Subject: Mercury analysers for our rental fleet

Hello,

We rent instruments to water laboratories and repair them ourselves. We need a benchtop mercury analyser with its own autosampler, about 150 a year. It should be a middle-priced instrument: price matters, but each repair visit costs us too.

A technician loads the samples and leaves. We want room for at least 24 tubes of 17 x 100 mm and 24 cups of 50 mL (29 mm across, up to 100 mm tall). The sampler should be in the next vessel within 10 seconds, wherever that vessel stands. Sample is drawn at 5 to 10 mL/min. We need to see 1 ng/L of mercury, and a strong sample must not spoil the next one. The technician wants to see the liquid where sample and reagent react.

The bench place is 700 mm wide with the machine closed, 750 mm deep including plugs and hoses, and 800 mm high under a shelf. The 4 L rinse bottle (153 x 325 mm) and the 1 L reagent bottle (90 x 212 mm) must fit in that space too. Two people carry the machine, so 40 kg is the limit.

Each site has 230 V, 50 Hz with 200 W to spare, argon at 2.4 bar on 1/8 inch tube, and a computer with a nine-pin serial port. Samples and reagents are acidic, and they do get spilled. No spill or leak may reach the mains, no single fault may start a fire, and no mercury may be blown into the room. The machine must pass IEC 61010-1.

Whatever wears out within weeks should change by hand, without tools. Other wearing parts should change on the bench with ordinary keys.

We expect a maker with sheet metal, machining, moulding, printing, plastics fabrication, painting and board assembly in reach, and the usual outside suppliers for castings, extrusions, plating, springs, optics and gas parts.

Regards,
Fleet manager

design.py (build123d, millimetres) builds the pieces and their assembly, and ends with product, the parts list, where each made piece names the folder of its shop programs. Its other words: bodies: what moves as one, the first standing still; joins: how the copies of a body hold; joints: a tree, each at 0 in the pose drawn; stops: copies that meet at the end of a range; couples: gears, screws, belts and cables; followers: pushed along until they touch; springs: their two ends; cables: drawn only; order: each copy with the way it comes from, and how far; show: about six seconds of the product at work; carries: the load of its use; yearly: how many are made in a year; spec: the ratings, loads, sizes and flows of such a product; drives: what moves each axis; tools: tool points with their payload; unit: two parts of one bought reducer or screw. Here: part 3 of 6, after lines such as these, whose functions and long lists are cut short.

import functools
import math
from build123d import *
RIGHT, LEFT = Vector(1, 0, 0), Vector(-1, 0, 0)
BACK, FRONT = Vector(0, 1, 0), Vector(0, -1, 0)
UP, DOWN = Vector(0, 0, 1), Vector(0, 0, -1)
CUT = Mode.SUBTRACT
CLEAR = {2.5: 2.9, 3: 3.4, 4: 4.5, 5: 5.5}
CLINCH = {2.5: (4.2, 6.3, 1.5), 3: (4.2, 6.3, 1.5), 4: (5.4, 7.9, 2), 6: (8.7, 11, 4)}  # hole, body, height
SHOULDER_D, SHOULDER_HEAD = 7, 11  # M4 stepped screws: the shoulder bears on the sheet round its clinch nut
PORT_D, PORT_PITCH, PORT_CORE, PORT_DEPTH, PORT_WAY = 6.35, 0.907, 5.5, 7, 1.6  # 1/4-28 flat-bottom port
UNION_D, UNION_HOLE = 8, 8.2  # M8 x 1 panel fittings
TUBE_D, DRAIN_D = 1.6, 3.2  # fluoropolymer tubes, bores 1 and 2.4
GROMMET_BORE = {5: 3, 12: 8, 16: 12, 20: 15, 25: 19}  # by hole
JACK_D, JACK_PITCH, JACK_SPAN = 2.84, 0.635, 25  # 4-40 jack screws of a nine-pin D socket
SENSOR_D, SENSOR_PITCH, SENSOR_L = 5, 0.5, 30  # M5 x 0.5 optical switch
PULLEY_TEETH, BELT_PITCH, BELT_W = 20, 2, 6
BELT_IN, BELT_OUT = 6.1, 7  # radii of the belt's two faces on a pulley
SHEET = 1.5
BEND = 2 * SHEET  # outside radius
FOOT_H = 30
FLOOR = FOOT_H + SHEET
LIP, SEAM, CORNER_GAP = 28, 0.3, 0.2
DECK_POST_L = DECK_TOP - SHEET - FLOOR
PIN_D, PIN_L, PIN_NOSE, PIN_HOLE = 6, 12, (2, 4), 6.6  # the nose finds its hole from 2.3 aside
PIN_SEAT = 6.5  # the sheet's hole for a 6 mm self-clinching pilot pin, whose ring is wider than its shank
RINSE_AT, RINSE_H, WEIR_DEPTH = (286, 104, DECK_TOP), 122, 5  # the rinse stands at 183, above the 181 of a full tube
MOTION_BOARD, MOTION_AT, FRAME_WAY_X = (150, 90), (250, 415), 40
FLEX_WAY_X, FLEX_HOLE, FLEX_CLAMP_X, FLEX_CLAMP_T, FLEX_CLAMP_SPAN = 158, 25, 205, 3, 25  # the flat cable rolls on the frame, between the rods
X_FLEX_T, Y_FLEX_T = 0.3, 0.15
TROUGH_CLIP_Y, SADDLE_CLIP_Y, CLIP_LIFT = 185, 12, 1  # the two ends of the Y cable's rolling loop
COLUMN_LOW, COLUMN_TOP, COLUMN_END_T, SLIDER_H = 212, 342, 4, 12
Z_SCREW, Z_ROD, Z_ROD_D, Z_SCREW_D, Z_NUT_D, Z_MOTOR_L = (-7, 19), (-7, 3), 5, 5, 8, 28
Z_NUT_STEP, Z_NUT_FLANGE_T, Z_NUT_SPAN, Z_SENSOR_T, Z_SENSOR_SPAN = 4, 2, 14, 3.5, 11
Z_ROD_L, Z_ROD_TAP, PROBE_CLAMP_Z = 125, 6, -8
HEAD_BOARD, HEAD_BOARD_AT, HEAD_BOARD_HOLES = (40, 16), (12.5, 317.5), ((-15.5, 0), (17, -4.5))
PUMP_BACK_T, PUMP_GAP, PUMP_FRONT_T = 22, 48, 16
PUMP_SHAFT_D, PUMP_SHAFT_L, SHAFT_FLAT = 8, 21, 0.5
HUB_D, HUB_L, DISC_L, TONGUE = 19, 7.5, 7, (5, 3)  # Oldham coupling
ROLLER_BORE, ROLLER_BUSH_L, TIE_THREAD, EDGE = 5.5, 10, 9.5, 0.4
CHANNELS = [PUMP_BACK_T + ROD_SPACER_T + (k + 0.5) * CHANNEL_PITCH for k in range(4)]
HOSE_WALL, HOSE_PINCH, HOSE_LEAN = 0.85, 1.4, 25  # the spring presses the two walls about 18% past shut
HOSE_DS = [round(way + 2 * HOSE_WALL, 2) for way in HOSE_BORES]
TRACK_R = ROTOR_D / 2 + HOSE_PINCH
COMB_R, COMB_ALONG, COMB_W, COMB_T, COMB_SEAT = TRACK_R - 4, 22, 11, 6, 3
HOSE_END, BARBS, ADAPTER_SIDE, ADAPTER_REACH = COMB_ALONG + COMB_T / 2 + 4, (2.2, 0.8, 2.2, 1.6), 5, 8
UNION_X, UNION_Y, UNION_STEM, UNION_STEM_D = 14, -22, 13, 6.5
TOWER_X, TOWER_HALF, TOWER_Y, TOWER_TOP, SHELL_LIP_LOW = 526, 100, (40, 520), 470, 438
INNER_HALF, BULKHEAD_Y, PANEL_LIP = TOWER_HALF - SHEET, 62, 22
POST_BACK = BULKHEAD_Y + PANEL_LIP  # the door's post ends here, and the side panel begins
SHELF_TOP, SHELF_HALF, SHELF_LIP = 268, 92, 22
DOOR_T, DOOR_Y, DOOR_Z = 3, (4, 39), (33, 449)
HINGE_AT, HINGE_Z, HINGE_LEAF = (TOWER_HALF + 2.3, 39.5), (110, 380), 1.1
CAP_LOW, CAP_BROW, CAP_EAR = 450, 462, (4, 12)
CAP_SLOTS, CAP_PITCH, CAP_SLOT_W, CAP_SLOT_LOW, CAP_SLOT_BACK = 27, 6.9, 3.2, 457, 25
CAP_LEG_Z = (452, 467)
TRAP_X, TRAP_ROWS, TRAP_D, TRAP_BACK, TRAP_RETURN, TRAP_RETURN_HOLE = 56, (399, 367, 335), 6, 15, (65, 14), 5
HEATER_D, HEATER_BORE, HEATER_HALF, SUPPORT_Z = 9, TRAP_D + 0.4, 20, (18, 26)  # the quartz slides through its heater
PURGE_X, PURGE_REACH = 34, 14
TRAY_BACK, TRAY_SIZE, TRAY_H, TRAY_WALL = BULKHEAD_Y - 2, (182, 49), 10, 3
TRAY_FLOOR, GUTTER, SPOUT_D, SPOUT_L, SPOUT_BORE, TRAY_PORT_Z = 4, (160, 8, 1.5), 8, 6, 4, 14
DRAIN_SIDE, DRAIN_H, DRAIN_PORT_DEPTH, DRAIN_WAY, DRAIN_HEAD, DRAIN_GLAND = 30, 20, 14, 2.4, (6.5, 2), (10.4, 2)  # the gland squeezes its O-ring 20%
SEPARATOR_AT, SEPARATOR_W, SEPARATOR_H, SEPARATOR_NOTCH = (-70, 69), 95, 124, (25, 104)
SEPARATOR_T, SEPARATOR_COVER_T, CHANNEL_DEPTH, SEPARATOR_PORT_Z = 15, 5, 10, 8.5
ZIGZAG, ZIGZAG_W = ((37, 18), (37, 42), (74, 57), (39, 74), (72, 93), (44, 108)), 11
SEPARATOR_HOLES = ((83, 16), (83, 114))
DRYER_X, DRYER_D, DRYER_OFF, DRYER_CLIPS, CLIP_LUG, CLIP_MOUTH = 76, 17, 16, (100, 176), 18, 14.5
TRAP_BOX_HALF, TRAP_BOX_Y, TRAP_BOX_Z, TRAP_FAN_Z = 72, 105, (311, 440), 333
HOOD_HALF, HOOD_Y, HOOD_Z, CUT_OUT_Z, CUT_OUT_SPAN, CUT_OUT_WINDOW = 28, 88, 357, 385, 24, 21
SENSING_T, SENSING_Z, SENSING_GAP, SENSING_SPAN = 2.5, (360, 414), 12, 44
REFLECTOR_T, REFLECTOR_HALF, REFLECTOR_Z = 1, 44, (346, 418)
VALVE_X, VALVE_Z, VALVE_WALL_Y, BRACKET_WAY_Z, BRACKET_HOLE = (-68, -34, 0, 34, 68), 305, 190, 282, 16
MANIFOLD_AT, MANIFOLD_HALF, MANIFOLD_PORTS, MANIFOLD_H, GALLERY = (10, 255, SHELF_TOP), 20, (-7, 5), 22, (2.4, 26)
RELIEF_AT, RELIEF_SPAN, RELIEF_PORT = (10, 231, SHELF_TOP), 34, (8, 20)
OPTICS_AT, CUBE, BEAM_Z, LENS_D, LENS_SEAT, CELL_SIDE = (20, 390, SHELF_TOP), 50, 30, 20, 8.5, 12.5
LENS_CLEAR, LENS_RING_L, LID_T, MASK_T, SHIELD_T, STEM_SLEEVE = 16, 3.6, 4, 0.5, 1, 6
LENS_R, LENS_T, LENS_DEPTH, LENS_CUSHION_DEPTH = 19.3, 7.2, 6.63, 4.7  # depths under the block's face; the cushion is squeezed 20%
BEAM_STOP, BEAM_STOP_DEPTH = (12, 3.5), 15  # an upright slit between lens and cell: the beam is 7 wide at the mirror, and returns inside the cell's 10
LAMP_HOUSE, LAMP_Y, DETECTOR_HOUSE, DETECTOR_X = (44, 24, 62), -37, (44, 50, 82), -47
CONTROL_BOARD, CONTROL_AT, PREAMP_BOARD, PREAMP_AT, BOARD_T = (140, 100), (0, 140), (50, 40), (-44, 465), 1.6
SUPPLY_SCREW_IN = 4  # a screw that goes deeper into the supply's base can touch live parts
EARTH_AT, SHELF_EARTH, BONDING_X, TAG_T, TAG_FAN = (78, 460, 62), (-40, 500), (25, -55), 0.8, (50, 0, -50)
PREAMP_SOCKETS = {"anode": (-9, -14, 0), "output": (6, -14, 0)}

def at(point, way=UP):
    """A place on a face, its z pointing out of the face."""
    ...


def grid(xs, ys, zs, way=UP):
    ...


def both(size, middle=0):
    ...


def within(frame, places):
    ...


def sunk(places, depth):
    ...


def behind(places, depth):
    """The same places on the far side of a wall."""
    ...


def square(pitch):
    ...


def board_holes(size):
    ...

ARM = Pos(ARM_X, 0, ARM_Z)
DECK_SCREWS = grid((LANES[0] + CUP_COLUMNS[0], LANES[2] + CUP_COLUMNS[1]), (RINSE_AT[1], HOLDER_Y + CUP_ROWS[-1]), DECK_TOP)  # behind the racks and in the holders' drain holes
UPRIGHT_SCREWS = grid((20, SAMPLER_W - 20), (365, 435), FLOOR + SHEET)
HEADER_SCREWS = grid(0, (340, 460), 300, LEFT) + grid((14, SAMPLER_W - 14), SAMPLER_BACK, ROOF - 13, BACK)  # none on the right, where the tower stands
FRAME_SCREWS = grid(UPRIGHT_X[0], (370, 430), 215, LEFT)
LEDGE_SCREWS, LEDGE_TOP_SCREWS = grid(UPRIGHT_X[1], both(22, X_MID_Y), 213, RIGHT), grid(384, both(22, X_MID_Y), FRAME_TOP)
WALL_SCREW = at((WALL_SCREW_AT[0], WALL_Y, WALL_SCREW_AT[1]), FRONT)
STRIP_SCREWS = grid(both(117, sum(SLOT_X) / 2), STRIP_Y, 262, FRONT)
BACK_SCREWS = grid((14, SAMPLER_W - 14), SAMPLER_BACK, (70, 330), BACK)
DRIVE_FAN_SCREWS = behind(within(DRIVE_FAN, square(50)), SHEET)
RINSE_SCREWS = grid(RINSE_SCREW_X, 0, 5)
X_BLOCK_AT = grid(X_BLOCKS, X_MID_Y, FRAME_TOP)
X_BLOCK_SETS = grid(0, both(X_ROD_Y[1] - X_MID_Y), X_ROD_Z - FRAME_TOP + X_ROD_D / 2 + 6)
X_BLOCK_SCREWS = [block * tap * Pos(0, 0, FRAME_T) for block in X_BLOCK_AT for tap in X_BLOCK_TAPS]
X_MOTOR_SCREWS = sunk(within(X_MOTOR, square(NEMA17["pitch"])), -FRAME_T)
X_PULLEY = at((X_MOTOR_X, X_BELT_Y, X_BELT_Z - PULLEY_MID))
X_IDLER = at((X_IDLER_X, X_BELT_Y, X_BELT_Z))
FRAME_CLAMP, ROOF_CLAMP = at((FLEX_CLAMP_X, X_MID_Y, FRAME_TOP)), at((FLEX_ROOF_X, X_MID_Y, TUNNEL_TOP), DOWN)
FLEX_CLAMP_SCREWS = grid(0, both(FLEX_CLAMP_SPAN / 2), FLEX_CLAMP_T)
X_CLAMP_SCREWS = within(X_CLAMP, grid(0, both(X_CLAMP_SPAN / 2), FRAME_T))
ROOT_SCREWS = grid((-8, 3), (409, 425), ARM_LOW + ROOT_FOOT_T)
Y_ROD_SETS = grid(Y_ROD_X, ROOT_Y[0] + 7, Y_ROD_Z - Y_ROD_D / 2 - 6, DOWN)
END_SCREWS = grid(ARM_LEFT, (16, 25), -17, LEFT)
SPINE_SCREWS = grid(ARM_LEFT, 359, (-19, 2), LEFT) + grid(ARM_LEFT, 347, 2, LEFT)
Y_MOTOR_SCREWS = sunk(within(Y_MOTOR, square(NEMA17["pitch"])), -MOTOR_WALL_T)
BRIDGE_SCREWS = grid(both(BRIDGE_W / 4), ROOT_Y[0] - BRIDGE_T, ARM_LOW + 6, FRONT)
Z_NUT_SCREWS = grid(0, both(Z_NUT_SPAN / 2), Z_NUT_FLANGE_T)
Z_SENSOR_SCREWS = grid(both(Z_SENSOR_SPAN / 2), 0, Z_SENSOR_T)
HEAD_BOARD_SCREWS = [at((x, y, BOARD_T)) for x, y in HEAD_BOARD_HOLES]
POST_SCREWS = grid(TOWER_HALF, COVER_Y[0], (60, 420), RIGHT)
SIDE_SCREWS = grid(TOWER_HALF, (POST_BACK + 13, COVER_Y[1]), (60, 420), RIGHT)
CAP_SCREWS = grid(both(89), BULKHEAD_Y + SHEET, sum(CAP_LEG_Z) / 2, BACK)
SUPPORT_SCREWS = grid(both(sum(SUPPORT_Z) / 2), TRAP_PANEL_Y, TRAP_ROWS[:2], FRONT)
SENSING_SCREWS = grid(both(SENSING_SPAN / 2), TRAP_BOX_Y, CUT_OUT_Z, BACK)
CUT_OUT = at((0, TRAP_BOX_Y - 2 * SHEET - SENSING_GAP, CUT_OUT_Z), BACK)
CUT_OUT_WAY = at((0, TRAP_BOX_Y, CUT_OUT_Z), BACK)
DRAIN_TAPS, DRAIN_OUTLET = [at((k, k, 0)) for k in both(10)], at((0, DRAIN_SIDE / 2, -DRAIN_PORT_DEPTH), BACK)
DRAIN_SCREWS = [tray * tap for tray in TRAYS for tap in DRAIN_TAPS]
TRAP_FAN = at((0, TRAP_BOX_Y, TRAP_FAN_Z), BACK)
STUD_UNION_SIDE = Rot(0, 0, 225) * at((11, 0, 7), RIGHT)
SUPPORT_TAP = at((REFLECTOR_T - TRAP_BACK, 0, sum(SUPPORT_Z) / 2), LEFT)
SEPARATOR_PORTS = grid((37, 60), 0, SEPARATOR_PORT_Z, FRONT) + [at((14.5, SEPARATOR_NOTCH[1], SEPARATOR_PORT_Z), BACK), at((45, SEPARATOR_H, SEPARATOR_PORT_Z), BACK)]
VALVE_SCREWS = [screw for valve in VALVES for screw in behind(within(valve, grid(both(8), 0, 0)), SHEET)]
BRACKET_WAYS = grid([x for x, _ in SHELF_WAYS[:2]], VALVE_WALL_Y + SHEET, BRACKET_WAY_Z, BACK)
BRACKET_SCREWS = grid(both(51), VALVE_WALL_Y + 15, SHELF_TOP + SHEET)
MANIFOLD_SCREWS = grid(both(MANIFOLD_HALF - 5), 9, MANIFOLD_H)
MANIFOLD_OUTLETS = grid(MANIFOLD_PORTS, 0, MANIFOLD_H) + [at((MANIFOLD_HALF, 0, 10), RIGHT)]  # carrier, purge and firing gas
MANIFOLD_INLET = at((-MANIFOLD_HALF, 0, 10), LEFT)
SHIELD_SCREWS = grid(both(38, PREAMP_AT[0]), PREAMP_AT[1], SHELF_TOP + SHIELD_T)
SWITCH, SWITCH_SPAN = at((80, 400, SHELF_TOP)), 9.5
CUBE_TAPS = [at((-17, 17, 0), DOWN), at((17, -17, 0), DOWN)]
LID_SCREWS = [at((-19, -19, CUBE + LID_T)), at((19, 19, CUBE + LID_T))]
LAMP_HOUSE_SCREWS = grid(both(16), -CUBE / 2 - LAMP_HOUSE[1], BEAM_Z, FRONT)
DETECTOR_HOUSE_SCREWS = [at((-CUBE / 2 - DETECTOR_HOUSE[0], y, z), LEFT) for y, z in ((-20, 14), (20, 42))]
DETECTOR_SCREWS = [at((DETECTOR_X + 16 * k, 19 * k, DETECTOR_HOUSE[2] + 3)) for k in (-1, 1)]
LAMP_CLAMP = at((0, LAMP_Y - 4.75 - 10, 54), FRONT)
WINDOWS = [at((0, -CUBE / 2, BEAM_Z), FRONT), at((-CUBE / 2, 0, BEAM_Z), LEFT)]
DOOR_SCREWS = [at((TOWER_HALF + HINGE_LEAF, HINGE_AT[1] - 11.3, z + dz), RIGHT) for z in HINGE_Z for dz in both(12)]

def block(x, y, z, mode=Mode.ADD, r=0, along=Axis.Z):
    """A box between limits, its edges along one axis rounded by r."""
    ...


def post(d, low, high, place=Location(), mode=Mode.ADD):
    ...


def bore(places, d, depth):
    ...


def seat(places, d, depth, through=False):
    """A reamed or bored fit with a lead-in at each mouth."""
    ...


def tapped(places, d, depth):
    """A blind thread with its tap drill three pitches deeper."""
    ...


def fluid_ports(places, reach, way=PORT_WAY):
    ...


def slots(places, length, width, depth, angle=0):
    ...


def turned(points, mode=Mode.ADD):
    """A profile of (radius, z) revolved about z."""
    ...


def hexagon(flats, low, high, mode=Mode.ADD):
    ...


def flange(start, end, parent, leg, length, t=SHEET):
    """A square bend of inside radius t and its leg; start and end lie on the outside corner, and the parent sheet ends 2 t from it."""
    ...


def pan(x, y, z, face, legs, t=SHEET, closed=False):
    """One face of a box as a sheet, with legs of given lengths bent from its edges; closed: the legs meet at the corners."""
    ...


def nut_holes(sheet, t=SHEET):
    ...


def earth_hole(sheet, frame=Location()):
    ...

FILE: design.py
def make_hinge_post():
    with BuildPart() as strip:
        block((INNER_HALF, TOWER_HALF), (TOWER_Y[0], POST_BACK), (FLOOR + 1, SHELL_LIP_LOW - SEAM), r=1, along=Axis.X)
        nut_holes("Hinge post")
        bore(POST_SCREWS, CLEAR[4], SHEET)
    return strip.part


def make_tower_side():
    with BuildPart() as side:
        block((INNER_HALF, TOWER_HALF), (POST_BACK + SEAM, TOWER_Y[1]), (FLOOR + 1, SHELL_LIP_LOW - SEAM), r=1, along=Axis.X)
        earth_hole("Tower side")
        bore(SIDE_SCREWS, CLEAR[4], SHEET)
    return side.part


def make_vent_cap():
    front, rear, cheek = DOOR_Y[0], TOWER_Y[0] - SEAM, TOWER_HALF - 16
    with BuildPart() as cap:
        with BuildSketch(Plane.YZ):
            Polygon((front, CAP_LOW), (rear, CAP_LOW), (rear, TOWER_TOP), (front, CAP_BROW), align=None)
        extrude(amount=TOWER_HALF, both=True)
        with BuildSketch(Plane.YZ):  # hollow underneath
            Polygon((front + 3, CAP_LOW), (rear, CAP_LOW), (rear, TOWER_TOP - 3), (front + 3, CAP_BROW - 2.3), align=None)
        extrude(amount=cheek, both=True, mode=CUT)
        block((TOWER_HALF, TOWER_HALF + CAP_EAR[0]), (front, front + CAP_EAR[1]), (CAP_LOW, CAP_BROW))  # ear over the door's hinged edge
        for side in (-1, 1):  # legs to the bulkhead
            block((side * cheek, side * (cheek + 11)), (rear, BULKHEAD_Y), CAP_LEG_Z)
        with Locations((0, CAP_SLOT_BACK, CAP_SLOT_LOW)), GridLocations(CAP_PITCH, 1, CAP_SLOTS, 1):  # vents, over the brow
            Box(CAP_SLOT_W, CAP_SLOT_BACK, TOWER_TOP - CAP_SLOT_LOW, align=(Align.CENTER, Align.MAX, Align.MIN), mode=CUT)
        bore(sunk(CAP_SCREWS, SHEET), 2.8, 15)
    return cap.part


def make_door():
    with BuildPart() as door:
        pan(both(TOWER_HALF), DOOR_Y, DOOR_Z, FRONT, [(side, DOOR_Y[1] - DOOR_Y[0]) for side in (LEFT, RIGHT)], DOOR_T)
        bore(sunk(DOOR_SCREWS, HINGE_LEAF), 3.6, DOOR_T)
    return door.part


def make_drip_tray():
    """It lifts out: the spout only plugs into its drain, and the heads of the drain's screws keep it from turning."""
    (length, width), (gutter_l, gutter_w, gutter_depth) = TRAY_SIZE, GUTTER
    with BuildPart() as tray:
        block(both(length / 2), both(width / 2), (0, TRAY_H), r=8)
        block(both(length / 2 - TRAY_WALL), both(width / 2 - TRAY_WALL), (TRAY_FLOOR, TRAY_H), CUT, 6)
        slots([at((0, 0, TRAY_FLOOR))], gutter_l, gutter_w, gutter_depth)
        post(SPOUT_D, -SPOUT_L, 0)
        chamfer(tray.edges().group_by(Axis.Z)[0], 2 * EDGE)
        bore([at((0, 0, TRAY_FLOOR))], SPOUT_BORE, TRAY_FLOOR + SPOUT_L)
        bore(behind(DRAIN_TAPS, 0), *DRAIN_HEAD)
    return tray.part


def make_drain_socket():
    top = [at((0, 0, 0))]
    with BuildPart() as drain:
        block(both(DRAIN_SIDE / 2), both(DRAIN_SIDE / 2), (-DRAIN_H, 0), r=3)
        bore(top, *DRAIN_GLAND)
        bore(top, SPOUT_D + 0.2, DRAIN_PORT_DEPTH + DRAIN_WAY / 2 + 0.3)
        fluid_ports([DRAIN_OUTLET], DRAIN_SIDE / 2, DRAIN_WAY)
        tapped(DRAIN_TAPS, 3, 11.5)
    return drain.part


def separator_outline():
    with BuildSketch() as outline:
        Rectangle(SEPARATOR_W, SEPARATOR_H, align=Align.MIN)
        with Locations((0, SEPARATOR_NOTCH[1])):
            Rectangle(SEPARATOR_NOTCH[0], SEPARATOR_H, align=Align.MIN, mode=CUT)
        fillet(outline.vertices().filter_by(lambda v: (v.X, v.Y) == SEPARATOR_NOTCH), 3.5)
        with Locations(*SEPARATOR_HOLES):
            Circle(CLEAR[4] / 2, mode=CUT)
    return outline.sketch


def make_separator_block():
    with BuildPart() as separator:
        extrude(separator_outline(), amount=SEPARATOR_T)
        with BuildSketch(Plane.XY.offset(SEPARATOR_T)):
            runs = [(a, b, ZIGZAG_W) for a, b in zip(ZIGZAG, ZIGZAG[1:])]  # the gas sheds its mist on the way up
            runs += [((14.5, 19), (14.5, 86), 17), ((14.5, 18), (37, 18), 7), ((37, 30), (58, 30), 7)]  # the gas comes down, bubbles through the mixture, and the spent liquid spills over
            for a, b, width in runs:
                SlotCenterPoint(((a[0] + b[0]) / 2, (a[1] + b[1]) / 2), b, width)
            with Locations((60, 23)):  # sump, which the pump empties
                RectangleRounded(16, 25, 4)
        extrude(amount=-CHANNEL_DEPTH, mode=CUT)
        fluid_ports(SEPARATOR_PORTS, 15)
    return separator.part


def make_separator_cover():
    with BuildPart() as cover:
        extrude(separator_outline(), amount=SEPARATOR_COVER_T)
    return cover.part


def make_trap_box():
    front = BULKHEAD_Y + SHEET
    with BuildPart() as box:
        pan(both(TRAP_BOX_HALF), (front, TRAP_BOX_Y), TRAP_BOX_Z, BACK, [(side, TRAP_BOX_Y - front - BEND) for side in (LEFT, RIGHT)])
        for outward in (LEFT, RIGHT):
            x = outward.X * (TRAP_BOX_HALF - SHEET)
            flange((x, front, TRAP_BOX_Z[0]), (x, front, TRAP_BOX_Z[1]), BACK, outward, 20)
        floor = TRAP_BOX_Z[0] - BEND  # turns the fan's air up past the traps
        flange((-HOOD_HALF, TRAP_BOX_Y, floor), (HOOD_HALF, TRAP_BOX_Y, floor), UP, FRONT, TRAP_BOX_Y - front - 2)
        nut_holes("Trap box")
        bore([TRAP_FAN], 34, SHEET)
        bore([CUT_OUT_WAY], CUT_OUT_WINDOW, SHEET)
        bore(SENSING_SCREWS, CLEAR[3], SHEET)
    return box.part


def make_heat_baffle():
    """A bright hood that hides the coils from the fan, and keeps its air off the sensing plate's back."""
    (left, right), wall, top = both(HOOD_HALF), TRAP_BOX_Y - SHEET, HOOD_Z + SHEET
    with BuildPart() as hood:
        block((left, right), (HOOD_Y + BEND, wall - BEND), (HOOD_Z, top))
        flange((left, wall, HOOD_Z), (right, wall, HOOD_Z), FRONT, UP, CUT_OUT_Z + 20 - HOOD_Z)
        flange((left, HOOD_Y, top), (right, HOOD_Y, top), BACK, DOWN, 20)
        bore(sunk([CUT_OUT_WAY], SHEET), CUT_OUT_WINDOW, SHEET)
        bore(sunk(SENSING_SCREWS, SHEET), CLEAR[3], SHEET)
    return hood.part

def make_sensing_plate():
    """Black, 6 behind the coils and on ceramic spacers, it takes a third of their radiation to the cut-out on its back.

    Firing both traps leaves it near 100 C at most; a heater that stays on takes it past 120 C in about 2 minutes, or 4 with the fan running."""
    back = CUT_OUT.position.Y
    with BuildPart() as plate:
        block(both(HOOD_HALF), (back - SENSING_T, back), SENSING_Z, r=2, along=Axis.Y)
        nut_holes("Sensing plate", SENSING_T)
    return plate.part


def make_reflector():
    """Bright, under the heaters' posts: it keeps the coils' glow off the painted panel."""
    with BuildPart() as reflector:
        block(both(REFLECTOR_HALF), (BULKHEAD_Y, BULKHEAD_Y + REFLECTOR_T), REFLECTOR_Z, r=3, along=Axis.Y)
        bore(sunk(SUPPORT_SCREWS, SHEET), CLEAR[3], REFLECTOR_T)
    return reflector.part


def make_valve_bracket():
    with BuildPart() as bracket:
        pan(both(85), (VALVE_WALL_Y, VALVE_WALL_Y + 25), (SHELF_TOP, VALVE_Z + 11), FRONT, [(DOWN, 25)])
        bore(VALVE_SCREWS, CLEAR[3], SHEET)
        bore(BRACKET_SCREWS, CLEAR[4], SHEET)
        bore(BRACKET_WAYS, BRACKET_HOLE, SHEET)
    return bracket.part


def make_preamp_shield():
    half, deep, height, t = 31, 25, 33, SHIELD_T
    with BuildPart() as shield:
        pan(both(half), both(deep), (0, height), UP, [(side, height - 2 * t) for side in (LEFT, RIGHT, FRONT, BACK)], t)
        for outward in (LEFT, RIGHT):
            x = outward.X * (half - t)
            flange((x, 2 * t - deep, 0), (x, deep - 2 * t, 0), UP, outward, 13, t)
        slots(grid([x for x, _, _ in PREAMP_SOCKETS.values()], -deep, 0, FRONT), 52, 9, t, 90)  # it drops over the two leads
        bore(within(Pos(-PREAMP_AT[0], -PREAMP_AT[1], -SHELF_TOP), SHIELD_SCREWS), CLEAR[3], t)
    return shield.part


def make_manifold():
    with BuildPart() as manifold:
        block(both(MANIFOLD_HALF), (-8, 15), (0, MANIFOLD_H), r=2)
        fluid_ports(MANIFOLD_OUTLETS[:2], MANIFOLD_H - 10)
        fluid_ports(MANIFOLD_OUTLETS[2:], 2 * MANIFOLD_HALF - GALLERY[1])
        bore([MANIFOLD_INLET], PORT_D, PORT_DEPTH - 1.5)
        bore([MANIFOLD_INLET], PORT_CORE, PORT_DEPTH)
        bore([MANIFOLD_INLET], *GALLERY)  # narrow, so that the filter's nose seals on the port's floor
        bore(MANIFOLD_SCREWS, CLEAR[4], MANIFOLD_H)
    return manifold.part


# ---------------------------------------------------------------- optics

def make_optical_block():
    with BuildPart() as cube:
        block(both(CUBE / 2), both(CUBE / 2), (0, CUBE), r=2)
        bore([at((0, 0, CUBE))], 18, 41.7)  # the cell stands here on an O-ring
        seat(WINDOWS, LENS_D + 0.1, LENS_SEAT)
        bore(WINDOWS[:1], LENS_CLEAR, BEAM_STOP_DEPTH)
        slots(WINDOWS[:1], *BEAM_STOP, CUBE / 2 - 5, 90)
        bore(WINDOWS[1:], LENS_CLEAR, 12)
        bore(WINDOWS[1:], 11, CUBE / 2 - 5)
        tapped(CUBE_TAPS + sunk(LAMP_HOUSE_SCREWS, LAMP_HOUSE[1]) + sunk(DETECTOR_HOUSE_SCREWS, DETECTOR_HOUSE[0]), 4, 7.5)
        tapped(sunk(LID_SCREWS, LID_T), 3, 7)
    return cube.part


def make_optical_lid():
    with BuildPart() as lid:
        block(both(CUBE / 2), both(CUBE / 2), (CUBE, CUBE + LID_T), r=2)
        bore(LID_SCREWS, CLEAR[3] + 0.6, LID_T)
        slots([at((0, 0, CUBE + LID_T))], 11, 4, LID_T)  # the cell's two stems pass here and clock it
    return lid.part


def make_lamp_house():
    width, depth, height = LAMP_HOUSE
    with BuildPart() as house:
        block(both(width / 2), (-CUBE / 2 - depth, -CUBE / 2), (0, height), r=2, along=Axis.Y)
        bore([at((0, LAMP_Y, height))], 9.6, height - 8)
        bore(behind(WINDOWS[:1], 0), 8, -LAMP_Y - CUBE / 2)
        bore(LAMP_HOUSE_SCREWS, CLEAR[4], depth)
        bore([at((0, -CUBE / 2 - depth, LAMP_CLAMP.position.Z), FRONT)], 4, depth / 2)
    return house.part


def make_detector_house():
    length, width, height = DETECTOR_HOUSE
    with BuildPart() as house:
        block((-CUBE / 2 - length, -CUBE / 2), both(width / 2), (0, height), r=2, along=Axis.X)
        bore([at((DETECTOR_X, 0, height))], 30, height - 6)
        bore(behind(WINDOWS[1:], 0), 14, length / 2 - 5)
        bore(DETECTOR_HOUSE_SCREWS, CLEAR[4], length)
        tapped(sunk(DETECTOR_SCREWS, 3), 3, 6)
    return house.part


def make_lens_ring():
    with BuildPart() as ring:
        turned([(LENS_CLEAR / 2, -LENS_RING_L), (LENS_D / 2, -LENS_RING_L), (LENS_D / 2, -EDGE), (LENS_D / 2 - EDGE, 0), (LENS_CLEAR / 2, 0)])
    return ring.part


def make_beam_mask():
    with BuildPart() as mask:
        post(LENS_D, -MASK_T, 0)
        bore([at((0, 0, 0))], 7, MASK_T)
    return mask.part


# ---------------------------------------------------------------- circuit boards

def bare_board(size):
    with BuildPart() as board:
        block(both(size[0] / 2), both(size[1] / 2), (0, BOARD_T))
        bore(sunk(board_holes(size), -BOARD_T), 3.2, BOARD_T)
    return board.part


def make_motion_board():
    return bare_board(MOTION_BOARD)


def make_control_board():
    return bare_board(CONTROL_BOARD)


def make_preamp_board():
    return bare_board(PREAMP_BOARD)


def make_head_board():
    with BuildPart() as board:
        block(both(HEAD_BOARD[0] / 2), both(HEAD_BOARD[1] / 2), (0, BOARD_T))
        bore(HEAD_BOARD_SCREWS, 2.7, BOARD_T)
    return board.part


# ---------------------------------------------------------------- standard parts

SOCKET_KEY = {2.5: 2, 3: 2.5, 4: 3, 5: 4}
BUTTON = {2.5: (4.7, 1.4, 1.5), 3: (5.7, 1.65, 2), 4: (7.6, 2.2, 2.5)}  # head, height, key
CAP_HEAD = {2.5: 4.5, 3: 5.5, 4: 7, 5: 8.5}


@functools.cache
def make_screw(kind, d, length):
    r, tip = d / 2, 0.12 * d
    shank = [(0, -length), (r - tip, -length), (r, tip - length)]
    with BuildPart() as screw:
        if kind == "ISO7380":
            head, high, key = BUTTON[d]
            with BuildSketch(Plane.XZ):
                with BuildLine():
                    Polyline((0.7 * key, high), (0, high), *shank, (r, 0), (head / 2, 0), (head / 2, 0.15 * high))
                    RadiusArc((head / 2, 0.15 * high), (0.7 * key, high), -0.6 * head)
                make_face()
            revolve(axis=Axis.Z)
            hexagon(key, 0.35 * high, high, CUT)
        elif kind == "ISO4762":
            turned(shank + [(r, 0), (CAP_HEAD[d] / 2, 0), (CAP_HEAD[d] / 2, 0.9 * d), (CAP_HEAD[d] / 2 - 0.1 * d, d), (0, d)])
            hexagon(SOCKET_KEY[d], 0.45 * d, d, CUT)
        elif kind == "ISO10642":
            turned(shank + [(r, -0.62 * d), (1.12 * d, 0), (0, 0)])
            hexagon(2, -1.3, 0, CUT)
        elif kind == "ISO4026":
            turned(shank + [(r, 0), (0, 0)])
            hexagon(r, -1.6, 0, CUT)
        elif kind == "TAPPING":
            turned([(0, -length), (0.35, -length), (r, 2.8 - length), (r, 0), (3.3, 0), (3.3, 1.6), (2.2, 2.9), (0, 2.9)])
            block(both(1.8), both(0.4), (1.4, 3), CUT)
            block(both(0.4), both(1.8), (1.4, 3), CUT)
        elif kind == "knurled":  # a narrow head with a key socket
            turned(shank + [(r, 0), (3.5, 0), (3.5, 3.6), (3.1, 4), (0, 4)])
            hexagon(SOCKET_KEY[d], 1.5, 4, CUT)
        else:  # knurled thumb screw
            head = {3: 4, 4: 6}[d]
            turned(shank + [(r, 0), (head - 0.4, 0), (head, 0.4), (head, 3.6), (head - 0.4, 4), (0, 4)])
    return screw.part


def make_ring(outer, inner, low, high):
    """A washer, bush, spacer, bearing ring or plain tube."""
    with BuildPart() as ring:
        post(outer, low, high)
        post(inner, low, high, mode=CUT)
    return ring.part


def make_pin(d, length):
    """A dowel, stud or guide rod, chamfered at both ends."""
    with BuildPart() as pin:
        post(d, 0, length)
        chamfer(pin.edges().filter_by(GeomType.CIRCLE), d / 10)
    return pin.part


def make_pilot_pin():
    r, ring, (nose_d, nose_l) = PIN_D / 2, PIN_SEAT / 2, PIN_NOSE
    with BuildPart() as pin:
        turned([(0, 0), (ring, 0), (ring, SHEET), (r, SHEET), (r, PIN_L - nose_l), (nose_d / 2, PIN_L), (0, PIN_L)])
    return pin.part


@functools.cache
def make_clinch_nut(d):
    hole, body, high = CLINCH[d]
    with BuildPart() as nut:
        turned([(d / 2, -0.9), (hole / 2, -0.9), (hole / 2, 0), (body / 2, 0), (body / 2, high), (d / 2, high)])
    return nut.part


def make_nut(d, flats, high):
    with BuildPart() as nut:
        hexagon(flats, 0, high)
        post(d, 0, high, mode=CUT)
    return nut.part


def make_jack_screw():
    with BuildPart() as screw:
        hexagon(4.75, 0, 5)
        post(JACK_D, -5.5, 0)
        bore([at((0, 0, 5))], JACK_D, 4)
    return screw.part


def make_deck_post():
    with BuildPart() as spacer:
        hexagon(7, 0, DECK_POST_L)
        post(4, -6, 0)
        bore([at((0, 0, DECK_POST_L))], 4, 8)
    return spacer.part


def make_shoulder_screw(shoulder):
    r, head, top = SHOULDER_D / 2, SHOULDER_HEAD / 2, shoulder + 2.5
    with BuildPart() as screw:
        turned([(0, -5), (2, -5), (2, 0), (r, 0), (r, shoulder), (head - EDGE, shoulder), (head, shoulder + EDGE), (head, top), (0, top)])
        hexagon(2.5, top - 2, top, CUT)
    return screw.part


def make_grommet(hole, t=SHEET):
    """Push-in grommet: a flange on one side, a lead-in cone on the other."""
    r, way = hole / 2, GROMMET_BORE[hole] / 2
    with BuildPart() as grommet:
        turned([(way, -t - 2), (r, -t - 2), (r + 1, -t), (r, -t), (r, 0), (r + 2, 0), (r + 1.5, 2), (way, 2)])
    return grommet.part


def make_foot():
    with BuildPart() as foot:
        turned([(0, -8), (3, -8), (3, 0), (15, 0), (15, FOOT_H - 2), (13, FOOT_H), (0, FOOT_H)])
    return foot.part


def make_o_ring(inner, section):
    with BuildPart() as ring:
        Torus((inner + section) / 2, section / 2)
    return ring.part


# ---------------------------------------------------------------- bought drive parts

def make_stepper(frame, length, shaft_d):
    """A stepper's case, its flange on z = 0 and its plug toward -y."""
    half, through = frame["side"] / 2, frame["screw"] > 5
    with BuildPart() as case:
        with Locations((0, 0, -length / 2)):
            Box(2 * half, 2 * half, length)
        chamfer(case.edges().filter_by(Axis.Z), frame["corner"])
        post(frame["pilot"], 0, 1.6 if through else 2)
        bore([at((0, 0, 2))], shaft_d + 0.2, length - 2)
        bore(square(frame["pitch"]), frame["screw"], frame["deep"])
        if through:
            with PolarLocations(frame["pitch"] / math.sqrt(2) + 2.5, 4, 45), Locations((0, 0, -frame["deep"])):
                Box(15, 10, length, align=(Align.CENTER, Align.CENTER, Align.MAX), mode=CUT)
        block(both(5), (-half - 3, -half), (1 - length, 7 - length))  # keyed socket
    return case.part


def make_motor_shaft(d, length, inside, flat=15):
    with BuildPart() as shaft:
        post(d, -inside, length)
        if flat:
            block((d / 2 - SHAFT_FLAT, d), both(d), (length - flat, length), CUT)
    return shaft.part


def make_coupling_hub():
    """Its face on z = 0, its tongue and set screw along x."""
    with BuildPart() as hub:
        post(HUB_D, -HUB_L, TONGUE[1])
        for side in (-1, 1):
            block(both(HUB_D), (side * TONGUE[0] / 2, side * HUB_D), (0, TONGUE[1]), CUT)
        post(PUMP_SHAFT_D, -HUB_L, 0, mode=CUT)
        bore([at((HUB_D / 2, 0, -HUB_L / 2), RIGHT)], 3, HUB_D / 2)
    return hub.part


def make_coupling_disc():
    groove, depth = both(TONGUE[0] / 2), TONGUE[1] + 0.1
    with BuildPart() as disc:
        post(HUB_D, 0, DISC_L)
        block(groove, both(HUB_D), (0, depth), CUT)
        block(both(HUB_D), groove, (DISC_L - depth, DISC_L), CUT)
    return disc.part


def pulley_teeth(low, width, flange_d):
    with BuildSketch(Plane.XY.offset(low)) as teeth:
        Circle(BELT_IN)
        with PolarLocations(BELT_IN - 0.15, PULLEY_TEETH):
            Circle(0.6, mode=CUT)
    extrude(teeth.sketch, amount=width)
    post(flange_d, low - 1, low)
    post(flange_d, low + width, low + width + 1)


def make_pulley():
    with BuildPart() as pulley:
        post(16, 0, 7)
        pulley_teeth(8, 7, 16)
        post(5, 0, 16, mode=CUT)
        bore([at((8, 0, 3.5), RIGHT)], 3, 8)
    return pulley.part


def make_idler_wheel():
    with BuildPart() as wheel:
        pulley_teeth(-3.25, 6.5, 18)
        post(8.1, -5, 5, mode=CUT)
    return wheel.part


def make_belt(span):
    """A toothed belt round two equal pulleys, the first at the origin."""
    with BuildPart() as belt:
        with BuildSketch():
            with Locations((span / 2, 0)):
                SlotCenterToCenter(span, 2 * BELT_OUT)
                SlotCenterToCenter(span, 2 * BELT_IN, mode=CUT)
        extrude(amount=BELT_W / 2, both=True)
    return belt.part


def make_home_switch():
    with BuildPart() as switch:
        post(SENSOR_D, -SENSOR_L, 0)
        bore([at((0, 0, 0))], 3.5, 0.5)
    return switch.part


def make_flat_switch():
    with BuildPart() as switch:
        block(both(9), both(4), (0, Z_SENSOR_T), r=1)
        bore(Z_SENSOR_SCREWS, CLEAR[2.5], Z_SENSOR_T)
    return switch.part


def make_z_nut():
    with BuildPart() as nut:
        block(both(4.5), both(Z_NUT_SPAN / 2 + 3), (0, Z_NUT_FLANGE_T), r=3)
        post(Z_NUT_D, Z_NUT_STEP - SLIDER_H, 0)
        bore([at((0, 0, Z_NUT_FLANGE_T))], Z_SCREW_D + 0.1, SLIDER_H)
        bore(Z_NUT_SCREWS, CLEAR[2.5], Z_NUT_FLANGE_T)
    return nut.part


def make_z_rod():
    with BuildPart() as rod:
        post(Z_ROD_D, 0, Z_ROD_L)
        chamfer(rod.edges().filter_by(GeomType.CIRCLE), EDGE / 2)
        tapped([at((0, 0, 0), DOWN)], 3, Z_ROD_TAP)
    return rod.part


def make_flex_junction():
    with BuildPart() as junction:
        block((-9, 9), (-2, 30), (0, 7))
        block((-18, -9), both(4), (0, 2), r=1)
        bore([at((-14, 0, 2))], CLEAR[3], 2)
    return junction.part


def make_cable_clamp():
    with BuildPart() as clamp:
        block(both(4), both(FLEX_CLAMP_SPAN / 2 + 3.5), (0, FLEX_CLAMP_T), r=2)
        block(both(4), both(9), (0, X_FLEX_T), CUT)
        bore(FLEX_CLAMP_SCREWS, CLEAR[3], FLEX_CLAMP_T)
    return clamp.part


def make_cable_clip():
    with BuildPart() as clip:
        block(both(8), both(4), (0, 2.5), r=1)
        block(both(4.5), both(4), both(Y_FLEX_T, CLIP_LIFT), CUT)
    return clip.part


def hose_leg(channel, side, along):
    """A point on a pump tube's straight leg, measured from where it leaves the rotor."""
    lean, r = math.radians(HOSE_LEAN), TRACK_R - HOSE_DS[channel] / 2
    return Vector(side * (r * math.cos(lean) + along * math.sin(lean)), along * math.cos(lean) - r * math.sin(lean))


def hose_end(channel, side):
    """A pump tube's end: z points out of it, and x the way its line leaves, which is outward only where the sample comes in."""
    end = hose_leg(channel, side, HOSE_END)
    way, outward = hose_leg(channel, side, HOSE_END + 1) - end, (channel, side) == (3, 1)
    return Plane(end + UP * CHANNELS[channel], x_dir=way.cross(UP) * (side if outward else -side), z_dir=way).location


def make_tube_adapter(channel):
    barb, half = BARBS[channel], ADAPTER_SIDE / 2
    outlet = at((0, 0, half), RIGHT)
    with BuildPart() as adapter:
        block(both(half), both(half), (0, ADAPTER_SIDE), r=0.5)
        turned([(0, 0), (barb / 2, 0), (barb / 2, -2.5), (0.4 * barb, -3.5), (0, -3.5)])
        post(4.5, 0, ADAPTER_REACH, outlet)  # ferrule and nut for the line
        bore(sunk([outlet], -ADAPTER_REACH), TUBE_D, ADAPTER_REACH + 0.8)
        bore([at((0, 0, -3.5), DOWN)], barb / 2, 3.5 + half)
    return adapter.part


def make_pump_tube(channel):
    leg, stop, r = functools.partial(hose_leg, channel), COMB_ALONG + COMB_T / 2, HOSE_DS[channel] / 2
    with BuildPart() as tube:
        with BuildLine() as path:
            Line(leg(-1, HOSE_END), leg(-1, 0))
            ThreePointArc(leg(-1, 0), (0, r - TRACK_R), leg(1, 0))
            Line(leg(1, 0), leg(1, HOSE_END))
        with BuildSketch(Plane(leg(-1, HOSE_END), z_dir=leg(-1, 0) - leg(-1, 1))):
            Circle(r)
            Circle(r - HOSE_WALL, mode=CUT)
        sweep(path=path.wire())
        with BuildSketch(*[Plane(leg(side, stop), z_dir=leg(side, 1) - leg(side, 0)) for side in (-1, 1)]):
            Circle(3)
            Circle(r - HOSE_WALL / 2, mode=CUT)
        extrude(amount=3)
    return tube.part


def make_sample_union():
    with BuildPart() as union:
        block((-8, 6), both(4), (0, 3), r=2)
        for d, low, high in ((7, 4, 12), (9, 12, 27), (8, 28, 34), (5, 27, 28)):
            post(d, low, high, at((0, 0, 4.5), RIGHT))
        post(UNION_STEM_D, -PUMP_FRONT_T, 4.5, Pos(UNION_STEM, 0))  # stem with the inner line's ferrule
        bore([at((0, 0, 3))], CLEAR[3], 3)
        bore([at((34, 0, 4.5), RIGHT)], 1.7, 35 - UNION_STEM)
        bore([at((UNION_STEM, 0, -PUMP_FRONT_T), DOWN)], 1.7, PUMP_FRONT_T + 4.5)
    return union.part


# ---------------------------------------------------------------- bought fluid parts

def make_fitting(tube_d):
    """Flangeless nut and ferrule for a 1/4-28 port."""
    way = tube_d / 2 + 0.05
    with BuildPart() as fitting:
        turned([(way, -PORT_DEPTH), (2.5, -PORT_DEPTH), (2.5, -5), (PORT_D / 2, -5), (PORT_D / 2, 2), (4, 2), (4, 9), (3, 10), (way, 10)])
    return fitting.part


def make_gas_filter():
    with BuildPart() as gas_filter:
        turned([(0.85, -PORT_DEPTH), (2.5, -PORT_DEPTH), (2.5, -5), (PORT_D / 2, -5), (PORT_D / 2, 2), (7, 2), (7, 28), (3, 32), (3, 38), (0.85, 38)])
    return gas_filter.part


def make_panel_union(tube_d, outer_tube_d=None):
    way, ferrule, mouth = tube_d / 2 + 0.05, tube_d / 2 + 1.2, (outer_tube_d or tube_d) / 2 + 0.05
    with BuildPart() as union:
        turned([(way, -12), (ferrule, -12), (ferrule, -8), (UNION_D / 2, -8), (UNION_D / 2, 0), (7, 0), (7, 3), (5, 3), (5, 11), (4, 12), (way, 12)])
        bore([at((0, 0, 12))], 2 * mouth, 9)
    return union.part


def make_stud_union():
    """Both its tubes join in front of the panel."""
    with BuildPart() as union:
        turned([(0, -8), (UNION_D / 2, -8), (UNION_D / 2, 0), (7, 0), (7, 3), (5, 3), (5, 11), (4, 12), (0, 12)])
        post(5, -7, 0, STUD_UNION_SIDE)
        bore([at((0, 0, 12))], 1.7, 6)
        bore([STUD_UNION_SIDE], 1.7, 11)
    return union.part


def make_tray_seal():
    with BuildPart() as seal:
        block(both(83), (BULKHEAD_Y - 3, BULKHEAD_Y), (TRAY_H - 6, TRAY_H))  # the tray squeezes it by a third
    return seal.part


def make_heater_support():
    with BuildPart() as support:
        post(14, *SUPPORT_Z)
        block((REFLECTOR_T - TRAP_BACK, 0), both(5), SUPPORT_Z)
        post(HEATER_BORE, *SUPPORT_Z, mode=CUT)
        post(HEATER_D + 0.1, SUPPORT_Z[0], HEATER_HALF, mode=CUT)
        bore([SUPPORT_TAP], 3, 6)
    return support.part


def make_membrane_dryer():
    ports = grid(PURGE_REACH, 0, both(PURGE_X), RIGHT)
    with BuildPart() as dryer:
        post(TRAP_D, -TRAP_L / 2, TRAP_L / 2)
        post(14, -42, 42)
        for port in ports:
            post(5, -PURGE_REACH, 0, port)
        post(11, -39, 39, mode=CUT)
        post(4, -40, 40)
        post(2, -TRAP_L / 2, TRAP_L / 2, mode=CUT)
        bore(ports, 1.7, PURGE_REACH - 4)
    return dryer.part


def make_relief_valve():
    x, top = RELIEF_PORT
    with BuildPart() as valve:
        block(both(RELIEF_SPAN / 2 + 5), both(5), (0, 2), r=2)
        block(both(12), both(6), (0, 14), r=2)
        post(9, 14, 26)  # spring cap, with its vent
        for side in both(x):
            post(5, 14, top, Pos(side, 0))
        bore(grid(both(x), 0, top) + [at((0, 0, 26))], 1.7, 8)
        bore(grid(both(RELIEF_SPAN / 2), 0, 2), CLEAR[3], 2)
    return valve.part


def make_stem_sleeve():
    stem, line = 3.55 / 2, TUBE_D / 2
    with BuildPart() as sleeve:
        turned([(stem, -STEM_SLEEVE), (3, -STEM_SLEEVE), (3, 1), (2, STEM_SLEEVE), (line, STEM_SLEEVE), (line, 0), (stem, 0)])
    return sleeve.part


def make_trap_elbow():
    with BuildPart() as elbow:
        block(both(7), both(7), (-TRAP_BACK - 7, 0), r=2)
        post(UNION_D, 0, 10)
        bore([at((7, 0, -TRAP_BACK), RIGHT)], TRAP_D, 5)
        bore([at((7, 0, -TRAP_BACK), RIGHT)], 2, 8.5)
        bore([at((0, 0, 10))], 1.7, 10.5 + TRAP_BACK)
    return elbow.part


def make_trap_knob():
    with BuildPart() as knob:
        turned([(UNION_D / 2, 0), (6.5, 0), (6.5, 11), (4.5, 14), (0.85, 14), (0.85, 10), (UNION_D / 2, 10)])
    return knob.part


def make_drying_tube():
    with BuildPart() as dryer:
        r = DRYER_D / 2
        turned([(0.85, 68), (3, 68), (3, 76), (r, 84), (r, 186), (5, 192), (5, 196), (15, 199), (15, 214), (4, 219), (4, 227), (0.85, 227), (0.85, 188), (r - 1.5, 184), (r - 1.5, 86), (0.85, 80)])
    return dryer.part


def make_sorbent_cartridge():
    with BuildPart() as cartridge:
        r = DRYER_D / 2
        turned([(0.85, 332), (3, 332), (3, 340), (r, 345), (r, 440), (3, 445), (3, 453), (0.85, 453)])
    return cartridge.part


def make_tube_clip():
    """An open snap clip: the tube pulls out by hand, with about 7 N at each."""
    middle = at((CLIP_LUG, 0, DRYER_OFF), BACK)
    with BuildPart() as clip:
        block((-5, CLIP_LUG), both(5), (0, 2))
        block(both(1.25, CLIP_LUG), both(5), (0, DRYER_OFF))
        post(DRYER_D + 3, -5, 5, middle)
        post(DRYER_D - 0.1, -5, 5, middle, CUT)
        with BuildSketch(Plane.XZ):  # the mouth, flared to lead the tube in
            with Locations((CLIP_LUG, DRYER_OFF)):
                half = CLIP_MOUTH / 2
                Polygon((-half, 0), (half, 0), (half, 5), (half + 3, 11), (-half - 3, 11), (-half, 5), align=None)
        extrude(amount=5, both=True, mode=CUT)
        bore([at((0, 0, 2))], CLEAR[3], 2)
    return clip.part


def make_mixing_tee():
    with BuildPart() as tee:
        block((-5, 13), both(7), (0, 10), r=3)
        post(5, -13, 13, at((8, 0, 6), BACK))
        post(5, 13, 19, at((0, 0, 6), RIGHT))
        bore([at((0, 0, 10))], CLEAR[3], 10)
        bore([at((8, 13, 6), BACK)], 1.7, 26)
        bore([at((19, 0, 6), RIGHT)], 1.2, 11)
    return tee.part


def make_gas_valve(ports):
    with BuildPart() as valve:
        block(both(12), both(12), (0, 14), r=2)
        post(19, 14, 42)
        for x in ports:
            post(3, 12, 17, at((x, 0, 8), BACK))
        bore(grid(ports, 17, 8, BACK), 1.7, 8)
        bore(grid(both(8), 0, 0, DOWN), 3, 6)
    return valve.part


def neck_bead(z):
    turned([(17, z - 2.5), (20.5, z - 1), (20.5, z + 1), (17, z + 2.5)])


def make_small_bottle():
    with BuildPart() as bottle:
        for wall, mode in ((0, Mode.ADD), (1.4, CUT)):
            with BuildSketch(Plane.XZ) as profile:
                Polygon((0, wall), (45 - wall, wall), (45 - wall, 164 - wall), (18 - wall, 175 - wall), (18 - wall, 206), (0, 206), align=None)
                fillet(profile.vertices().filter_by(lambda v: v.X > 40), 8 - wall)
            revolve(axis=Axis.Z, mode=mode)
            if not wall:
                neck_bead(179)
    return bottle.part


def make_large_bottle():
    with BuildPart() as bottle:
        for wall, mode in ((0, Mode.ADD), (1.8, CUT)):
            with BuildSketch(Plane.XZ) as profile:
                Polygon((0, wall), (76.5 - wall, wall), (76.5 - wall, 240 - wall), (18 - wall, 257 - wall), (18 - wall, 319), (0, 319), align=None)
                for height, radius in ((wall, 16 - wall), (240 - wall, 28 - wall), (257 - wall, 26 + wall)):
                    fillet(profile.vertices().filter_by(lambda v: v.X > 10 and abs(v.Y - height) < 0.01), radius)
            revolve(axis=Axis.Z, mode=mode)
            if not wall:
                neck_bead(288)
                block((-40, -10), both(2.5), (243, 277), r=7, along=Axis.Y)  # carrying eye
                bore([at((-31, -2.5, 267), FRONT)], 8, 5)
    return bottle.part


def make_bottle_cap(height):
    with BuildPart() as cap:
        turned([(18, -height), (21.5, -height), (21.5, 2 - height), (20.5, 3 - height), (20.5, -4), (21.2, -3), (21.2, 1), (20.2, 2), (0, 2), (0, 0), (18, 0)])
    return cap.part


def make_vent_plug():
    with BuildPart() as plug:
        post(4, 0, 5)
        with Locations((0, 0, 9)):
            Sphere(5.5)
        bore([at((0, -5.5, 9), FRONT)], 2.5, 11)
    return plug.part


# ---------------------------------------------------------------- bought optical and electrical parts

def make_lens():
    with BuildPart() as lens:
        with BuildSketch(Plane.XZ):
            with BuildLine():
                RadiusArc((0, LENS_T / 2), (LENS_D / 2, 0.8), LENS_R)
                Line((LENS_D / 2, 0.8), (LENS_D / 2, -0.8))
                RadiusArc((LENS_D / 2, -0.8), (0, -LENS_T / 2), LENS_R)
                Line((0, -LENS_T / 2), (0, LENS_T / 2))
            make_face()
        revolve(axis=Axis.Z)
    return lens.part


def make_cell():
    with BuildPart() as cell:
        block(both(CELL_SIDE / 2), both(CELL_SIDE / 2), (CUBE - 40, CUBE))
        for x in both(3.4):
            post(3.6, CUBE, CUBE + 12, Pos(x, 0))
        block(both(5), both(5), (CUBE - 36, CUBE - 4), CUT)
        bore(grid(both(3.4), 0, CUBE + 12), 1.7, 17)
    return cell.part


def make_mercury_lamp():
    with BuildPart() as lamp:
        turned([(0, 8), (3.25, 8), (3.25, 46), (4.75, 46), (4.75, 86), (0, 86)])
    return lamp.part


def make_photomultiplier():
    top = DETECTOR_HOUSE[2]
    with BuildPart() as tube:
        post(28.5, 9, top, Pos(DETECTOR_X, 0))
        block(both(22, DETECTOR_X), both(25), (top, top + 3), r=2)
        post(32, top + 3, top + 26, Pos(DETECTOR_X, 0))
        bore(DETECTOR_SCREWS, CLEAR[3], 3)
    return tube.part


def make_module(size):
    """A potted unit with a screw lug at each end and a keyed socket on top."""
    length, width, height = size
    with BuildPart() as module:
        block(both(length / 2), both(width / 2), (0, height), r=2)
        block(both(length / 2 + 10), both(5), (0, 2), r=2)
        bore(grid(both(length / 2 + 5), 0, 2), CLEAR[3], 2)
        block(both(6), both(3), (height, height + 5))
    return module.part


def make_power_supply():
    with BuildPart() as supply:
        block(both(57.5), both(107.5), (0, 30))
        block(both(60), (90.5, 110), (10, 31), CUT)
        block(both(44), (93, 105), (10, 20))  # screw terminals
        bore(grid([9.5 * k for k in range(-4, 5)], 99, 20), 6, 2)
        slots(grid([12 * k for k in range(-4, 5)], (-65, -10, 45), 30), 45, 4, 1, 90)
        bore(grid(both(25), both(75), 0, DOWN), 4, SUPPLY_SCREW_IN)
    return supply.part


def make_mains_inlet():
    with BuildPart() as inlet:
        block(both(15.5), both(25.7), (0, 3), r=2)
        block(both(25), both(6), (0, 3), r=4)
        block(both(13.5), both(23.5), (-24, 0), r=2)
        block(both(12), (-21.5, -5.5), (-14, 3), CUT, 2)
        for x, y in ((-7, -15), (7, -15), (0, -11)):
            block(both(1, x), both(2, y), (-14, 0))
            block(both(2.4, x), both(0.4, y), (-32, -24))
        block(both(10), (8, 20), (3, 6), r=1)  # two-pole rocker
        block(both(11), (-3, 4), (3, 4))  # fuse drawer
        bore(grid(both(20), 0, 3), CLEAR[3], 3)
    return inlet.part


def make_serial_socket():
    with BuildPart() as socket:
        block(both(15.4), both(6.3), (0, 1), r=1)
        block(both(8.2), both(4), (1, 7), r=2.5)
        block(both(9.4), both(5.3), (-9, 0), r=2)
        bore(grid([2.77 * k for k in range(-2, 3)], 1.4, 7) + grid([2.77 * (k + 0.5) for k in range(-2, 2)], -1.4, 7), 1.1, 5)
        for x in both(JACK_SPAN / 2):  # threaded inserts
            post(5, -2.5, 0, Pos(x, 0))
        bore(grid(both(JACK_SPAN / 2), 0, 1), JACK_D, 3.5)
    return socket.part


def make_fan(side, depth, pitch, hole):
    with BuildPart() as fan:
        block(both(side / 2), both(side / 2), (0, depth), r=side / 14)
        post(0.94 * side, 0, depth, mode=CUT)
        post(0.46 * side, 0, depth - 1)
        block(both(0.48 * side), both(1.2), (0, 1.5))
        block(both(1.2), both(0.48 * side), (0, 1.5))
        with PolarLocations(0.32 * side, 7), Locations(Location((0, 0, 0.55 * depth), (35, 0, 0))):
            Box(0.24 * side, 0.8 * depth, 1)
        bore(sunk(square(pitch), -depth), hole, depth)
    return fan.part


def make_pilot_lamp():
    with BuildPart() as lamp:
        turned([(0, -18), (UNION_D / 2, -18), (UNION_D / 2, 0), (5, 0), (5, 1.5), (2.5, 1.5), (1.5, 3), (0, 3.3)])
    return lamp.part


def make_cover_switch():
    with BuildPart() as switch:
        block((-4, 8), both(10), (0, 6.4))
        post(3, 8, INNER_HALF - SWITCH.position.X, at((0, 0, 3.2), RIGHT))  # the side panel holds it 2 past its switching point
        for y in (-8, 0, 8):
            block((-10, -4), both(0.3, y), (1.6, 4.8))
        bore(grid(0, both(SWITCH_SPAN / 2), 6.4), CLEAR[2.5], 6.4)
    return switch.part


def make_cut_out():
    with BuildPart() as cut_out:
        block(both(CUT_OUT_SPAN / 2 + 4), both(4), (0, 0.7), r=3)
        post(17, 0, 2.1)
        post(15, 0, 11)
        post(3, 11, 16)  # reset button
        for x in both(6):
            block(both(0.4, x), both(3.15), (11, 20))
        bore(grid(both(CUT_OUT_SPAN / 2), 0, 0.7), CLEAR[3], 0.7)
    return cut_out.part


def make_earth_tag():
    with BuildPart() as tag:
        block((-15, 0), both(2), (0, TAG_T))
        post(9, 0, TAG_T)
        post(4.3, 0, TAG_T, mode=CUT)
    return tag.part

def make_hinge_leaf(side, knuckles):
    """One leaf of a 40 x 40 butt hinge, about its pin; the fixed leaf carries the pin."""
    face = TOWER_HALF - HINGE_AT[0]
    with BuildPart() as leaf:
        block((face, face + HINGE_LEAF), (side * 2.6, side * 20), both(20))
        for low, high in knuckles:
            block((face, face + HINGE_LEAF), (0, side * 3), (low, high))
            post(4.5, low, high)
        post(2.4 if side > 0 else 2.5, -20, 20, mode=Mode.ADD if side > 0 else CUT)
        bore(grid(face + HINGE_LEAF, side * 11.3, both(12), RIGHT), CLEAR[3], HINGE_LEAF)
    return leaf.part


def make_door_magnet():
    reach = BULKHEAD_Y - DOOR_Y[0] - DOOR_T - 1
    with BuildPart() as magnet:
        turned([(0, -6), (2, -6), (2, 0), (4, 0), (4, reach - 6), (5, reach - 6), (5, reach), (0, reach)])
    return magnet.part


# ---------------------------------------------------------------- screws: standard, thread, length and places
#
# Set screws, and the screws of the motors, the arm and the head, go in with medium threadlocker.

X_ROD_SETS = [block_at * place for block_at in X_BLOCK_AT for place in X_BLOCK_SETS]
PULLEY_SET = at((8, 0, 3.5), RIGHT)
BOARD_SCREWS = lambda frame, size: within(frame, sunk(board_holes(size), -BOARD_T))
SCREWS = {
    "Deck screw": ("ISO7380", 4, 6, DECK_SCREWS),
    "Drain screw": ("ISO7380", 3, 12, DRAIN_SCREWS),
    "Upright screw": ("ISO7380", 4, 6, UPRIGHT_SCREWS),
    "Header screw": ("ISO7380", 4, 6, HEADER_SCREWS),
    "Frame screw": ("ISO7380", 4, 8, FRAME_SCREWS + LEDGE_TOP_SCREWS),
    "Ledge screw": ("ISO7380", 4, 8, LEDGE_SCREWS),
    "Wall screw": ("ISO7380", 4, 8, [WALL_SCREW]),
    "Strip screw": ("thumb", 3, 6, STRIP_SCREWS),
    "Back screw": ("ISO7380", 4, 6, BACK_SCREWS),
    "Drive fan screw": ("ISO7380", 4, 25, DRIVE_FAN_SCREWS),
    "Rinse cup screw": ("ISO7380", 4, 10, within(Pos(RINSE_AT), RINSE_SCREWS)),
    "End block screw": ("ISO4762", 4, 10, X_BLOCK_SCREWS),
    "X rod set screw": ("ISO4026", 4, 6, X_ROD_SETS),
    "X motor screw": ("ISO4762", 3, 6, X_MOTOR_SCREWS),
    "X pulley set screw": ("ISO4026", 3, 6, [X_PULLEY * PULLEY_SET]),
    "Idler screw": ("ISO4762", 5, 35, [X_IDLER * Pos(0, 0, 5)]),
    "X clamp screw": ("ISO4762", 3, 8, within(ARM, X_CLAMP_SCREWS)),
    "Frame clamp screw": ("ISO7380", 3, 8, within(FRAME_CLAMP, FLEX_CLAMP_SCREWS)),
    "Roof clamp screw": ("ISO7380", 3, 8, within(ARM * ROOF_CLAMP, FLEX_CLAMP_SCREWS)),
    "Root screw": ("ISO4762", 4, 12, within(ARM, ROOT_SCREWS)),
    "Y rod set screw": ("ISO4026", 4, 6, within(ARM, Y_ROD_SETS)),
    "Spine screw": ("ISO7380", 3, 8, within(ARM, END_SCREWS + SPINE_SCREWS)),
    "Bridge screw": ("ISO7380", 2.5, 6, within(ARM, BRIDGE_SCREWS)),
    "Y motor screw": ("ISO4762", 3, 8, within(ARM, Y_MOTOR_SCREWS)),
